**Background**

Workshops, shops and offices keep procedures, price lists and directories where several people read them standing up. Loose sheets get dirty, and a binder walks off. We want a wall display with ten clear pockets that turn like the pages of a book. Each pocket shows two sheets back to back, so twenty pages can be read. We plan 50,000 units a year.

**Goals**

- Each pocket takes A4 (210 x 297 mm) or US Letter (216 x 279 mm) paper.
- Every pocket turns through at least 110 degrees.
- Paper is changed with the pocket in place, and is shielded from dirt at the bottom and both sides.
- One pocket can be taken out and put back by hand, without tools and with at most 20 N, while the others stay.
- Five index labels, each at least 40 mm long, can be moved by the user and read while the pockets lie stacked.

**Constraints**

- Opened in the middle, the display fits within 570 mm wide, 380 mm high and 135 mm out from the wall.
- The part fixed to the wall is at most 110 mm wide, to suit pillars and door surrounds.
- Mass without paper: at most 0.95 kg.
- Fixing is by the user's own 4 mm screws, with heads up to 3 mm high.
- Twenty sheets weigh 1 N. A hand pressing the outer edge of any pocket with 5 N, downward or toward the wall, leaves no lasting bend.
- Duty: each pocket is turned 20 times a day for five years.
- Indoor use at 5 to 40 °C, with dust, oily hands and wiping with mild detergent.
- Factory cost: at most 9 euros a unit.

## Design

**Ten axes in a narrow strip**

The paper sets the page. Letter is the wider sheet and A4 the taller, so I make the room inside the seams 222 x 312 mm: 6 mm of spare width for Letter, and height for A4 below an open mouth. With its edge, a pocket becomes 232 x 322 mm.

The ten axes stand side by side, parallel to the wall. At pitch p, pockets lying at angle a to the wall are p·sin a apart. The tightest place is where one pocket's pivot, 1.9 mm in radius, passes its neighbour's 3 mm edge: 1.9 + 1.5 = 3.4 mm. At 8 mm pitch and 26 degrees I have 3.51 mm. Each pocket then swings 180 - 52 = 128 degrees. A 6 mm pitch would need 34.5 degrees, and a labelled edge 244.5 mm from its axis would stand about 150 mm off the wall, over the 135 allowed. A 10 mm pitch makes the wall part 100 mm plus two 8 mm end pieces, 116 mm, over the 110 allowed. I take 8 mm, midway between the two.

The same geometry steps the outer edges by 8·cos 26° = 7.2 mm, so labels there show while the pockets are stacked. The 570 mm width has room for labels standing 14 mm out: 2 x (36 + 244.5·cos 26°) is 512 mm.

**One plate, and pins that go in without bending**

Two separate rails, screwed to the wall by the user, would save steel. But the pins need a span held to within 1 mm, and nobody drills a wall that well. A plate with rails welded on holds the span but adds pieces and a joining step, which the cost aim speaks against. I take one 0.8 mm DC01 steel plate, 80 x 343.5 mm, and curl each end forward and back into a hollow rail 8 mm high and 19 mm deep. At 50,000 a year a progressive die makes it, which asks for one thickness and bends with an inside radius of at least that. Epoxy powder covers it.

The returning lip of each rail carries ten pivot openings. Closed holes are simplest, but every pocket would have to be bowed into place during assembly. I use slots 4.4 mm wide, open toward the wall. The pins slide in from the rail's end through the 7.2 mm gap between lip and plate, then come 5.2 mm forward into their slots. A tug on a pocket pulls them into the round, closed ends.

Something must then shut the slots. Four end plugs do it, each with a 39 mm tongue behind five pins. The plug is symmetric about the rail's mid-height, so one ABS moulding fits all four ends, from one tool. Six crush ribs hold it by friction.

Screw ears above and below the rails can't come from the same plate, whose ends are used up in the rails, and joining them on costs money. The four 4.5 mm holes go behind the pockets instead, close to the rails, where a tug hardly bends the plate. While a pocket slides in, its pivots pass 3.1 mm in front of the plate, against 3 mm for the screw heads.

**A frame that bows and comes back**

To remove one pocket with the plugs in, I lift it through its 1 mm end play and bow it until the lower pin clears the lip, another 6.2 mm. For a 319 mm side bent at its middle, the bow is √(6.2 x 319 / 2.4) = 29 mm.

A moulded ABS frame, 7 x 3 mm in section, has a bending stiffness of 2300 x 7 x 3³/12 = 36,000 N mm². A steel wire of 1.8 mm has 206,000 x 0.515 = 106,000, and fits in an edge of the same 3 mm. The bow strains it by 12 x 29 x 0.9 / 319² = 0.31 %, or about 630 MPa, so soft wire would stay bent and I take spring steel. One long side needs 48 x 106,000 x 29 / 319³ = 4.5 N, so both need 9 N, and the edging and films a little more. Wire of 2.5 mm would add 0.2 kg and break the mass limit.

A CNC bender forms the loop. Its ends meet in the bottom side, away from the pivots and from the long sides, which are bowed. A stainless sleeve, crimped all round, stops them twisting against each other.

The wire is threaded through a soft PVC edging: a 3 mm bead with two fins pointing inward. PVC film welds to it under high frequency; polypropylene film would not. One press stroke makes the 2 mm ribbed band on all sides. The films are 0.11 mm thick. At 0.2 mm they would add about 170 g and bring the unit to 0.99 kg. The front film ends 12 mm short at the top, and that is the mouth.

**The pivots take more than the weight**

A loaded pocket weighs about 0.7 N, and 5 N downward at its edge puts only (5 x 230 + 80)/328 = 3.8 N across each pin. Pressing toward the wall is far worse. The pocket levers over its neighbour's hinge, 7.2 mm from its own axis. I estimate that it flexes to the wall at about 4 N, which gives 4 x 223/7.2/2 = 62 N a pin.

So each pivot is one piece of 0.6 mm stainless 304 strip: a rolled pin 3.8 mm in diameter, a neck where the bead turns the corner, and a 21 mm clasp crimped into the bead. At the upper pivot the load acts 8.5 mm from the far end of the neck: 62 x 8.5 / 2.7 mm³ = 195 MPa, against about 230 MPa for soft strip. The strip must be soft for the crimp, and it has no plating to wear through. The same pivot serves top and bottom, a million a year from a multi-slide.

The labels are cards of 13 x 50 mm in clear polypropylene tabs, folded from 0.8 mm strip. Their jaws snap over the outer bead and slide along it when moved.

**Putting it together**

Edging and wire are bent together, and the sleeve is crimped on. The films are tucked between the fins and welded. Two pivots are crimped on in a jig that sets their tips 340.9 mm apart. The user screws the empty bracket to the wall, plumb, loads the paper, slides the pockets in from the middle outward, presses in the plugs, and adds tabs and cards.

**Check against the brief**

- Paper: met; 6 mm spare width for Letter, 12 for A4, and 302 mm of height.
- Turn: met, 128 degrees for every pocket (110 asked).
- Shielding: met; three closed seams.
- Paper change in place: to be tested. The top rail stands over the inner corner of the mouth, so the sheet has to be curved forward past it. The mouth has no thumb notch.
- Removing one pocket: to be tested; I estimate 11 N.
- Labels: met for number and length, five of 50 mm where 40 would do. They show in the stack, but two on neighbouring pockets need different heights, or one half covers the other. Their hold is to be tested, since the jaws press only lightly once the card is in, and the folds must be accurate.
- Open size: met, 512 x 345 x 119 mm within 570 x 380 x 135.
- Wall part: met, 96 mm over the plugs (limit 110).
- Mass: met, 0.82 kg of 0.95 allowed.
- Screws: 4 mm ones fit the 4.5 mm holes. Room for a 3 mm head isn't shown: the drawn path leaves 0.1 mm before paint, 0.03 after. The curl's tolerance has to be worked out, and the gap behind the lip widened to suit.
- 5 N hand: not shown, and to be tested; at 4 N the sums leave a small margin in the pivot's neck, but leave out the twist of its open section. The clasp is as weak at its first notch, and how much load reaches it is unknown. The full 5 N, should the wall not take a share, means 5 x 223/7.2/2 = 77 N a pin; a whole stack pressed flat may put 78 N on it, about 245 MPa. Soft strip yields at 230, so the neck needs thicker strip or a shallower notch, unless the cold work of forming is shown to cover it. The pivots must never be annealed afterwards.
- Duty, about 36,500 turns: to be tested, above all the powder in the slots.
- Environment: to be tested at 5 and 40 °C, with dust, oil and the detergents. The bracket's cut edges are only brushed and coated.
- Cost: not costed; parts and assembly must be priced against the 9 euros. The one-piece bracket and the single shapes of plug and pivot serve it.

Three more weaknesses stay open. The pockets depend on all four plugs, whose rib fit must be checked on first articles, also after a spell at 40 °C. The tongues' draft leaves the middle pins up to 0.7 mm of play toward the wall; less draft would reduce it. And there is no detent: with so little friction, a pocket may drift if the bracket is about half a degree out of plumb. The buyer has yet to be asked whether a detent must be added.

design.py (build123d, millimetres) builds the pieces and their assembly, and ends with product, the parts list, where each made piece names the folder of its shop programs. Its other words: bodies: what moves as one, the first standing still; joins: how the copies of a body hold; joints: a tree, each at 0 in the pose drawn; flexible: thin and springy; stops: copies that meet at the end of a range; order: each copy with the way it comes from, and how far; show: about six seconds of the product at work; stands: false if it is held, hung or bolted down; mounted: what a wall, door or bench holds; set: formed after fitting; prop: only held or worked on; carries: the load of its use; yearly: how many are made in a year; spec: the ratings, loads, sizes and flows of such a product.

FILE: design.py
"""Wall flip display: ten framed clear pockets that turn on pins in a steel bracket."""
from math import cos, degrees, radians, sin, tan

from build123d import *


# Bracket: the pivot axes stand in the plane y = 0
POCKETS, PITCH = 10, 8
BRACKET_W, BRACKET_H = POCKETS * PITCH, 343.5
BRACKET_T, BRACKET_R = 0.8, 1.2
RAIL_H = 8
WALL_Y, NOSE_Y, LIP_Y = 11, -4, 3  # wall face, centre of the nose, end of the lip
PIVOT_SLOT = 4.4  # open toward the wall; leaves the pin 0.45 of play once coated
CENTRE_HOLE, CENTRE_HOLES = 4, [(0, 7), (-8, 0), (8, 0)]
WALL_HOLE, WALL_HOLES = 4.5, (36, 306)  # for 4 mm wall screws, close to the rails
RAIL_Z = (BRACKET_H - RAIL_H) / 2

# End plug
HEAD_L, HEAD_PROUD, HEAD_ROUND, DRAFT = 8, 0.6, 1, 0.6
SHANK_L, SHANK_WALL, SHANK_PLAY, HEAD_WALL = 13, 1.1, 0.3, 2  # the play takes the powder and the scatter of the curl
TONGUE_L, TONGUE_T = BRACKET_W / 2 - 1, 2  # it shuts five slots; thickness at its root
SHANK_Y, TONGUE_Y = -2.5, 1.95  # their faces in front of the pins and behind them
CRUSH_R, CRUSH_L, CRUSH = 0.6, 9, 0.05  # the powder adds 0.07 to the crush

# Pocket
POCKET_W, POCKET_H, CORNER_R = 232, 322, 4.5
BEAD, BAND, LIP = 3, 2, 2  # across the edging: bead, ribbed weld band, plain lip
GROOVE_L, GROOVE_W, GROOVE_DEPTH, RIB_PITCH = 1.8, 1, 0.2, 2
WIRE, WIRE_GAP = 1.8, 0.2
SLEEVE_T, SLEEVE_L, SLEEVE_GRIP = 0.3, 20, 0.02
FILM_T, MOUTH = 0.11, 12
SHEET_W, SHEET_H, SHEET_T = 210, 297, 0.1  # ISO 216 A4
FRAME_W, FRAME_H = POCKET_W - BEAD, POCKET_H - BEAD  # on the wire's centre line
JOINT_X = FRAME_W / 2 - 25  # the wire's ends meet in the bottom side, where it is bent least
SLEEVE_D = WIRE - SLEEVE_GRIP + 2 * SLEEVE_T
EDGING_T = (BEAD - WIRE) / 2
BAND_T = 2 * EDGING_T + 2 * FILM_T + SHEET_T
FIN = BEAD / 2 + BAND + LIP
WINDOW_W, WINDOW_H = FRAME_W - 2 * FIN, FRAME_H - 2 * FIN
ROOM_W, ROOM_H = WINDOW_W + 2 * LIP, WINDOW_H + 2 * LIP  # inside the seam
FILM_W, FILM_H, FILM_R = FRAME_W - BEAD, FRAME_H - BEAD, CORNER_R - BEAD / 2  # through the whole band, up to the bead
LIFT = 1.5  # of the frame above the bottom rail
LEAN = 26  # of a closed stack to the wall
SWING = 180 - 2 * LEAN

# Pivot: lengths run from the root of its pin
PIVOT_T, SEAM, TIP_CHAMFER = 0.6, 0.2, 0.2
CRIMP = 0.2  # a side, into the soft bead
PIVOT_D = BEAD - 2 * CRIMP + 2 * PIVOT_T
CLASP_L, CLASP_WRAP = 27, 288
NECK_L, NECK_Y, NECK_R = 6, 0.4, 1  # the notch through which the bead turns the corner: length, floor, corners
NOTCH_R, NOTCHES = 1.5, (11, 17, 23)
PIN_L = LIFT + RAIL_H - BRACKET_T  # the lower pin stands on the floor of its rail
END_PLAY = 1  # the crimping jig sets the upper pivot out to leave this much
PIN_SPAN = BRACKET_H - 2 * BRACKET_T - END_PLAY  # from tip to tip

# Index tab
TAB_L, TAB_OUT, TAB_IN = 50, 15.5, 6  # length, and reach each way from the bead's centre
TAB_T, TAB_R = 0.8, 0.4  # sheet, and inside radius of its folds
TAB_BITE, PINCH = 0.1, 0.05  # a side: of the jaws on the edging, of the flag on the card
FOLD_FREE, JAW_FREE = 1, 8  # degrees further than they sit: the flag is folded shut, and the jaws press on the band
TAPER, RISE, FALL, FLARE = 5, 40, 25, 20  # slopes behind the fold, onto the bead, off it, and of the lip
CARD_W, CARD_T, CARD_R = 13, 0.3, 0.5
CARD_X = TAB_OUT - TAB_T - CARD_W / 2 - CARD_T / 10  # its edge lies in the fold
TABS = {1: 67, 3: 274, 6: 125, 7: 254, 10: 63}  # pocket: height of its tab above the frame's lower edge

MIDDLE_Z = BRACKET_H / 2 + HEAD_PROUD + HEAD_L * tan(radians(DRAFT))
FRAME_Z = MIDDLE_Z - RAIL_Z + RAIL_H / 2 + LIFT
PIVOT_X = [(i - (POCKETS - 1) / 2) * PITCH for i in range(POCKETS)]

# The bracket's section from its middle to the lip: (flat, inside radius, angle)
RAIL_FOLDS = [(BRACKET_H / 2 - BRACKET_T - BRACKET_R, BRACKET_R, 90),
              (WALL_Y - NOSE_Y - BRACKET_T - BRACKET_R, RAIL_H / 2 - BRACKET_T, 180),
              (LIP_Y - NOSE_Y, 0, 0)]


def folded(x, thickness, folds):
    """Section of a folded sheet that crosses the x axis at x and is symmetric about it."""
    with BuildSketch() as section:
        with BuildLine():
            point, heading = Vector(x, 0), Vector(0, 1)
            for flat, radius, angle in folds:
                if flat:
                    point = Line(point, point + heading * flat) @ 1
                if angle:
                    arc = JernArc(point, heading, radius + thickness / 2, angle)
                    point, heading = arc @ 1, arc % 1
        trace(line_width=thickness)
        mirror(about=Plane.XZ)
    return section.sketch


def make_bracket():
    with BuildPart() as bracket:
        with BuildSketch(Plane.YZ):
            add(folded(WALL_Y - BRACKET_T / 2, BRACKET_T, RAIL_FOLDS))
        extrude(amount=BRACKET_W / 2, both=True)
        with BuildSketch():
            with GridLocations(PITCH, 0, POCKETS, 1):
                Circle(PIVOT_SLOT / 2)
                Rectangle(PIVOT_SLOT, LIP_Y + 1, align=(Align.CENTER, Align.MIN))
        extrude(amount=RAIL_Z, both=True, mode=Mode.SUBTRACT)
        with BuildSketch(Plane.XZ):
            with Locations(*CENTRE_HOLES):
                Circle(CENTRE_HOLE / 2)
            with GridLocations(*WALL_HOLES, 2, 2):
                Circle(WALL_HOLE / 2)
        extrude(amount=-WALL_Y, mode=Mode.SUBTRACT)
    return bracket.part


def rail_outline(inset, wall_inset, corner):
    """The rail's D shape with its nose toward -x."""
    with BuildSketch() as outline:
        with Locations((NOSE_Y, 0)):
            Rectangle(WALL_Y - NOSE_Y - wall_inset, RAIL_H - 2 * inset, align=(Align.MIN, Align.CENTER))
            Circle(RAIL_H / 2 - inset)
        fillet(outline.vertices().group_by(Axis.X)[-1], corner)
    return outline.sketch


def make_plug():
    """The shoulder is at z = 0, the head above it. It fits any of the four rail ends."""
    inset, floor = BRACKET_T + SHANK_PLAY, HEAD_L - HEAD_WALL
    rib = RAIL_H / 2 - BRACKET_T + CRUSH - CRUSH_R
    ribs = [(NOSE_Y - rib, 0), (WALL_Y - BRACKET_T + CRUSH - CRUSH_R, 0),
            *[(x, y) for x in (NOSE_Y + CRUSH_R, LIP_Y - SHANK_PLAY) for y in (-rib, rib)]]
    with BuildPart() as plug:
        with BuildSketch(Plane.XY.offset(HEAD_L)):
            add(rail_outline(-HEAD_PROUD, 0, BRACKET_R + BRACKET_T))
        extrude(amount=-HEAD_L, taper=DRAFT)
        fillet(plug.edges().group_by(Axis.Z)[-1], HEAD_ROUND)
        fillet(plug.edges().group_by(Axis.Z)[0], HEAD_ROUND / 2)
        # the shank is a half tube in the rail's nose, and the head is cored
        with BuildSketch():
            add(rail_outline(inset, inset, BRACKET_R))
            split(bisect_by=Plane.YZ.offset(SHANK_Y), keep=Keep.BOTTOM)
        extrude(amount=-SHANK_L, taper=DRAFT)
        with BuildSketch(Plane.XY.offset(-SHANK_L)):
            add(rail_outline(inset + SHANK_WALL, HEAD_WALL + 1, BRACKET_R))
        extrude(amount=SHANK_L + floor, taper=DRAFT, mode=Mode.SUBTRACT)
        with BuildSketch():
            with Locations((SHANK_Y + SHANK_PLAY, 0)):
                RectangleRounded(WALL_Y - HEAD_WALL - SHANK_Y - SHANK_PLAY, RAIL_H + 2 * (HEAD_PROUD - HEAD_WALL), CRUSH_R,
                                 align=(Align.MIN, Align.CENTER))
        extrude(amount=floor, taper=DRAFT, mode=Mode.SUBTRACT)
        # the tongue, a T, lies between the pins and the plate
        with BuildSketch(Plane.XY.offset(floor)) as tongue:
            with Locations((TONGUE_Y, 0)):
                Rectangle(TONGUE_T, RAIL_H - 2 * inset, align=(Align.MIN, Align.CENTER))
                Rectangle(WALL_Y - inset - TONGUE_Y, TONGUE_T, align=(Align.MIN, Align.CENTER))
            fillet(tongue.vertices().group_by(Axis.X)[1].sort_by(Axis.Y)[1:3], TONGUE_T / 4)
        extrude(amount=-floor - TONGUE_L, taper=DRAFT)
        # six ribs bear in the rail, and hold by friction until a firm pull
        with Locations(*ribs):
            Cylinder(CRUSH_R, CRUSH_L, align=(Align.CENTER, Align.CENTER, Align.MAX))
            with Locations((0, 0, -CRUSH_L)):
                Cone(CRUSH_R / 6, CRUSH_R, 2, align=(Align.CENTER, Align.CENTER, Align.MAX))
    return plug.part


def make_wire(diameter=WIRE):
    x, y = FRAME_W / 2, FRAME_H / 2
    start, end = (JOINT_X + WIRE_GAP / 2, -y), (JOINT_X - WIRE_GAP / 2, -y)
    with BuildPart() as wire:
        with BuildLine() as path:
            FilletPolyline(start, (x, -y), (x, y), (-x, y), (-x, -y), end, radius=CORNER_R)
        with BuildSketch(Plane(start, z_dir=(1, 0, 0))):
            Circle(diameter / 2)
        sweep(path=path.wire())
    return wire.part


def make_sleeve():
    """A closed tube along x, as crimped all round on the wire's two ends: it keeps them from twisting."""
    with BuildPart() as sleeve:
        with BuildSketch(Plane.YZ):
            Circle(SLEEVE_D / 2)
            Circle(SLEEVE_D / 2 - SLEEVE_T, mode=Mode.SUBTRACT)
        extrude(amount=SLEEVE_L / 2, both=True)
    return sleeve.part


def make_film(height):
    with BuildPart() as film:
        with BuildSketch():
            RectangleRounded(FILM_W, height, FILM_R)
        extrude(amount=FILM_T)
    return film.part


def make_long_film():
    return make_film(FILM_H)


def make_short_film():
    return make_film(FILM_H - MOUTH)


def make_pivot():
    """As crimped: pin toward +x, clasp toward -x, open toward +y."""
    outer = PIVOT_D / 2
    with BuildPart() as pivot:
        for start, end, wrap in [(-CLASP_L, 0, CLASP_WRAP), (0, PIN_L, 360 - degrees(SEAM / (outer - PIVOT_T / 2)))]:
            with BuildSketch(Plane.XY.rotated((180 - wrap / 2, 0, 0))):
                with Locations((start, outer)):
                    Rectangle(end - start, PIVOT_T, align=(Align.MIN, Align.MAX))
            revolve(axis=Axis.X, revolution_arc=wrap)
        chamfer(pivot.edges().group_by(Axis.X)[-1].sort_by(SortBy.LENGTH)[-1], TIP_CHAMFER)
        with BuildSketch():
            with Locations((0, NECK_Y)):
                RectangleRounded(NECK_L, PIVOT_D, NECK_R, align=(Align.MAX, Align.MIN))
            with Locations(*[(-x, outer) for x in NOTCHES]):
                Circle(NOTCH_R)
        extrude(amount=outer, both=True, mode=Mode.SUBTRACT)
    return pivot.part


# Places in a pocket, from its middle
LONG_AT, SHORT_AT = Pos(0, 0, -SHEET_T / 2 - FILM_T), Pos(0, -MOUTH / 2, SHEET_T / 2)
SLEEVE_AT = Pos(JOINT_X, -FRAME_H / 2)
PIVOTS_AT = [Pos(-FRAME_W / 2, (PIN_SPAN - POCKET_H) / 2 - PIN_L) * Rot(0, 0, -90) * Rot(0, turn, 0) * Pos(PIN_SPAN / 2 - PIN_L, 0)
             for turn in (0, 180)]


def make_edging():
    """One length of soft tube with a twin fin, threaded on the wire and bent with it; the fins are welded shut on both films."""
    band = (BEAD + BAND) / 2
    mitre = CORNER_R - (CORNER_R - band) * cos(radians(45))
    with BuildPart() as edging:
        with BuildSketch():
            centre_line = RectangleRounded(FRAME_W, FRAME_H, CORNER_R).wire()
            Rectangle(WINDOW_W, WINDOW_H, mode=Mode.SUBTRACT)
        extrude(amount=BAND_T / 2, both=True)
        with BuildSketch(Plane.XZ):
            with Locations((FRAME_W / 2, 0)):
                Circle(BEAD / 2)
        sweep(path=centre_line)
        with BuildSketch(Plane.XZ):
            with Locations((FRAME_W / 2, 0)):
                Circle(WIRE / 2)
        sweep(path=centre_line, mode=Mode.SUBTRACT)
        with Locations(SLEEVE_AT):  # the wall is pressed thinner over the sleeve
            Cylinder(SLEEVE_D / 2, SLEEVE_L, rotation=(0, 90, 0), mode=Mode.SUBTRACT)
        # the crimped clasps sink into the bead, which stands in their notches
        add([place * make_pivot() for place in PIVOTS_AT], mode=Mode.SUBTRACT)
        # the films fuse to each other in the band; they are drawn flat and a sheet apart, with PVC between
        with BuildSketch(Plane(LONG_AT)):
            RectangleRounded(FRAME_W, FRAME_H, CORNER_R)
        extrude(amount=FILM_T, mode=Mode.SUBTRACT)
        add(SHORT_AT * make_short_film(), mode=Mode.SUBTRACT)
        Box(ROOM_W, ROOM_H, BAND_T - 2 * EDGING_T, mode=Mode.SUBTRACT)
        # the teeth of the welding electrodes rib both faces
        with Locations((0, 0, BAND_T / 2), (0, 0, -BAND_T / 2)):
            with GridLocations(RIB_PITCH, FRAME_H - 2 * band, int((FRAME_W - 2 * CORNER_R) / RIB_PITCH), 2):
                Box(GROOVE_W, GROOVE_L, 2 * GROOVE_DEPTH, mode=Mode.SUBTRACT)
            with GridLocations(FRAME_W - 2 * band, RIB_PITCH, 2, int((FRAME_H - 2 * CORNER_R) / RIB_PITCH)):
                Box(GROOVE_L, GROOVE_W, 2 * GROOVE_DEPTH, mode=Mode.SUBTRACT)
            # and seam the mitre at each corner
            with Locations(*[Pos(x * (FRAME_W / 2 - mitre), y * (FRAME_H / 2 - mitre)) * Rot(0, 0, 45 * x * y)
                             for x in (-1, 1) for y in (-1, 1)]):
                Box(GROOVE_L, GROOVE_W, 2 * GROOVE_DEPTH, mode=Mode.SUBTRACT)
    return edging.part


def slope(radius, level, angle):
    """A flat that leaves a round seat and bends back level at a half gap: its length, and the run of the whole."""
    sine, cosine = sin(radians(angle)), cos(radians(angle))
    reach = radius + TAB_T + TAB_R
    length = (reach * cosine - level - TAB_T - TAB_R) / sine
    return length, reach * sine + length * cosine


def tab_folds():
    """The tab's section from its fold to one lip: (flat, inside radius, angle)."""
    seat, slit = BEAD / 2 - TAB_BITE, CARD_T / 2 - PINCH
    (taper, behind), (rise, before) = slope(TAB_R, slit, TAPER), slope(seat, slit, RISE)
    fall, waist = slope(seat, BAND_T / 2 - TAB_BITE, FALL)
    lip = (TAB_IN - waist) / cos(radians(FLARE)) - (TAB_R + TAB_T) * tan(radians(FLARE))
    return [(0, TAB_R, 90 + TAPER), (taper, TAB_R, -TAPER), (TAB_OUT - TAB_T - TAB_R - behind - before, TAB_R, -RISE),
            (rise, seat, RISE + FALL), (fall, TAB_R, -FALL - FLARE), (lip, 0, 0)]


def make_tab():
    """One fold of thin sheet: the flag points to +x and pinches the card, the jaws close on a bead along z."""
    with BuildPart() as tab:
        with BuildSketch():
            add(folded(TAB_OUT - TAB_T / 2, TAB_T, tab_folds()))
        extrude(amount=TAB_L / 2, both=True)
    return tab.part


def make_card():
    with BuildPart() as card:
        with BuildSketch():
            RectangleRounded(CARD_W, TAB_L, CARD_R)
        extrude(amount=CARD_T)
    return card.part


def make_sheet():
    with BuildPart() as sheet:
        Box(SHEET_W, SHEET_H, SHEET_T)
    return sheet.part


NUMBERS = range(1, POCKETS + 1)
SIDE = {n: -1 if n <= POCKETS / 2 else 1 for n in NUMBERS}  # the stack that a pocket lies in
HINGE = {n: Pos(PIVOT_X[n - 1], 0, FRAME_Z) * Rot(0, 0, -90 + SIDE[n] * SWING / 2) for n in NUMBERS}
PAGE = {n: HINGE[n] * Pos(FRAME_W / 2, 0, POCKET_H / 2) * Rot(90, 0, 0) for n in NUMBERS}

if __name__ == "__main__":
    plug, wire, sleeve, edging, pivot = make_plug(), make_wire(), make_sleeve(), make_edging(), make_pivot()
    long_film, short_film, sheet, tab, card = make_long_film(), make_short_film(), make_sheet(), make_tab(), make_card()
    pages = PAGE.values()
    tabs = [HINGE[n] * Pos(FRAME_W, 0, z) for n, z in TABS.items()]

    def rail_end(x, z):
        return Location(Plane((x * BRACKET_W / 2, 0, MIDDLE_Z + z * RAIL_Z), x_dir=(0, 1, 0), z_dir=(x, 0, 0)))

    assembly = Compound(children=[
        Pos(0, 0, MIDDLE_Z) * make_bracket(),  # Bracket-1
        *[rail_end(x, z) * plug for x in (-1, 1) for z in (-1, 1)],  # End plug
        *[page * wire for page in pages],  # Wire frame
        *[page * SLEEVE_AT * sleeve for page in pages],  # Joint sleeve
        *[page * edging for page in pages],  # Edging
        *[page * place * pivot for page in pages for place in PIVOTS_AT],  # Pivot
        *[page * LONG_AT * long_film for page in pages],  # Long film
        *[page * SHORT_AT * short_film for page in pages],  # Short film
        *[PAGE[n] * Pos(SIDE[n] * (SHEET_W - WINDOW_W + 1) / 2, (SHEET_H - ROOM_H) / 2) * sheet for n in NUMBERS],  # Sheet
        *[place * tab for place in tabs],  # Index tab
        *[place * Pos(CARD_X, CARD_T / 2) * Rot(90, 0, 0) * card for place in tabs],  # Tab insert
    ])


def way(n, x, y):
    """A direction of pocket n: x from its hinge to its outer edge, y toward its long film."""
    return list(Vector(x, y).rotate(Axis.Z, -90 + SIDE[n] * SWING / 2))


BACK_SWING = 88  # off the wall, an outermost pocket turns back to the bracket's edge; mounted, it lies on the wall after 28
PLUGS = {"End plug-1": -1, "End plug-2": -1, "End plug-3": 1, "End plug-4": 1}  # and the side of each
bodies, joints, stops = {"bracket": ["Bracket-1", *PLUGS]}, [], []
joins = [[plug, "Bracket-1", "press"] for plug in PLUGS]
order = [{"put": ["Bracket-1"]}]
for n in sorted(NUMBERS, key=lambda n: abs(PIVOT_X[n - 1])):
    name, side, pivots = f"pocket {n}", SIDE[n], [f"Pivot-{2 * n - 1}", f"Pivot-{2 * n}"]
    wire_n, sleeve_n, edging_n = f"Wire frame-{n}", f"Joint sleeve-{n}", f"Edging-{n}"
    long_n, short_n, sheet_n = f"Long film-{n}", f"Short film-{n}", f"Sheet-{n}"
    bodies[name] = [wire_n, sleeve_n, edging_n, *pivots, long_n, short_n, sheet_n]
    joins += [[sleeve_n, wire_n, "crimp"], *[[p, edging_n, "crimp"] for p in pivots]]
    joins += [[film, edging_n, "weld"] for film in (long_n, short_n)]  # one high-frequency seam
    in_front = [m for m in NUMBERS if SIDE[m] == side and side * m < side * n]
    back, behind = (0, f"Edging-{n + side}") if n + side in NUMBERS else (-BACK_SWING, "Bracket-1")
    joints.append({"name": name, "type": "hinge", "on": "bracket", "moves": name, "at": [PIVOT_X[n - 1], 0, FRAME_Z],
                   "axis": [0, 0, -side], "range": [back, SWING], "after": {f"pocket {m}": SWING for m in in_front}})
    stops += [{"joint": name, "at": back, "between": [edging_n, behind]},
              {"joint": name, "at": SWING, "between": [edging_n, f"Edging-{n - side}"]}]
    order += [{"group": name, "steps": [
        {"put": [wire_n]},
        {"put": [edging_n], "in_place": "threaded"},
        # the edging's ends are pushed back, and the wire's ends sprung apart, while the sleeve is slid on; then it is crimped
        {"put": [sleeve_n], "along": wire_n},
        # the films are laid in before the band is welded shut
        {"put": [long_n], "from": way(n, 0, 1), "travel": 10},
        {"put": [short_n], "from": way(n, 0, -1), "travel": 10},
        {"put": pivots, "from": way(n, -1, 0), "travel": 6},
        {"put": [sheet_n], "from": [0, 0, 1], "travel": POCKET_H}]},
        # its pins slide in behind the lips from the rails' open ends, and forward into their slots
        {"put": [f"@{name}"], "path": [[0, LIP_Y + PIVOT_SLOT / 2, 0], [side * BRACKET_W, 0, 0]]}]
# the plugs' tongues shut the slots; after that a single pocket comes out, and goes back, by being bowed
order += [{"put": [plug], "from": [x, 0, 0], "travel": TONGUE_L + 3} for plug, x in PLUGS.items()]
for k, n in enumerate(TABS, 1):
    tab_k, card_k = f"Index tab-{k}", f"Tab insert-{k}"
    bodies[f"pocket {n}"] += [tab_k, card_k]
    joins += [[tab_k, f"Edging-{n}", "snap"], [card_k, tab_k, "clamp"]]
    order += [{"put": [tab_k], "from": way(n, 1, 0), "travel": 12}, {"put": [card_k], "from": [0, 0, 1], "travel": TAB_L + 5}]

FILM = {"material": "PVC", "finish": "clear", "flexible": True}
product = {
    "name": "Wall flip display with ten pockets",
    "yearly": 50000,
    "pieces": {
        "Bracket": {"folder": "bracket", "material": "steel DC01", "finish": "#bdbcb6 paint"},
        "End plug": {"folder": "end_plug", "material": "ABS", "finish": "#45444b plastic"},
        "Wire frame": {"folder": "wire_frame", "material": "spring steel", "finish": "steel"},
        "Joint sleeve": {"folder": "joint_sleeve", "material": "stainless steel 304", "finish": "stainless steel", "set": True},
        # plasticised PVC
        "Edging": {"folder": "edging", "material": "PVC", "finish": "#eeece8 plastic", "flexible": True, "set": True},
        "Pivot": {"folder": "pivot", "material": "stainless steel 304", "finish": "stainless steel", "set": True},
        "Long film": {"folder": "long_film", **FILM},
        "Short film": {"folder": "short_film", **FILM},
        "Index tab": {"folder": "index_tab", "material": "PP", "finish": "clear", "flexible": True},
        "Tab insert": {"folder": "tab_insert", "material": "card", "finish": "#e4e2e8 plastic", "flexible": True},
        "Sheet": {"bought": "A4 paper sheet", "material": "paper", "finish": "white paint", "grams": 5, "prop": True, "flexible": True},
    },
    "bodies": bodies, "joins": joins, "joints": joints, "stops": stops, "order": order,
    "show": [{"move": {f"pocket {n}": angle for n in turned}, "seconds": 1}
             for turned, angle in [([6], SWING), ([7], SWING), ([8], SWING), ([6, 7, 8], 0), ([5], SWING), ([5], 0)]],
    "carries": [{"on": [f"Edging-{n}" for n in NUMBERS], "newtons": 1}],  # twenty sheets
    "stands": False,
    "mounted": ["Bracket-1"],  # by the user's own four screws
    "spec": {"size": [500, 120, 350], "grams": 820,
             # a hand on the back and the front pocket of a stack; at about 4 N a pocket has flexed to the wall
             "loads": [{"joint": f"pocket {n}", "newtons": 5} for n in (1, 5)]},
}
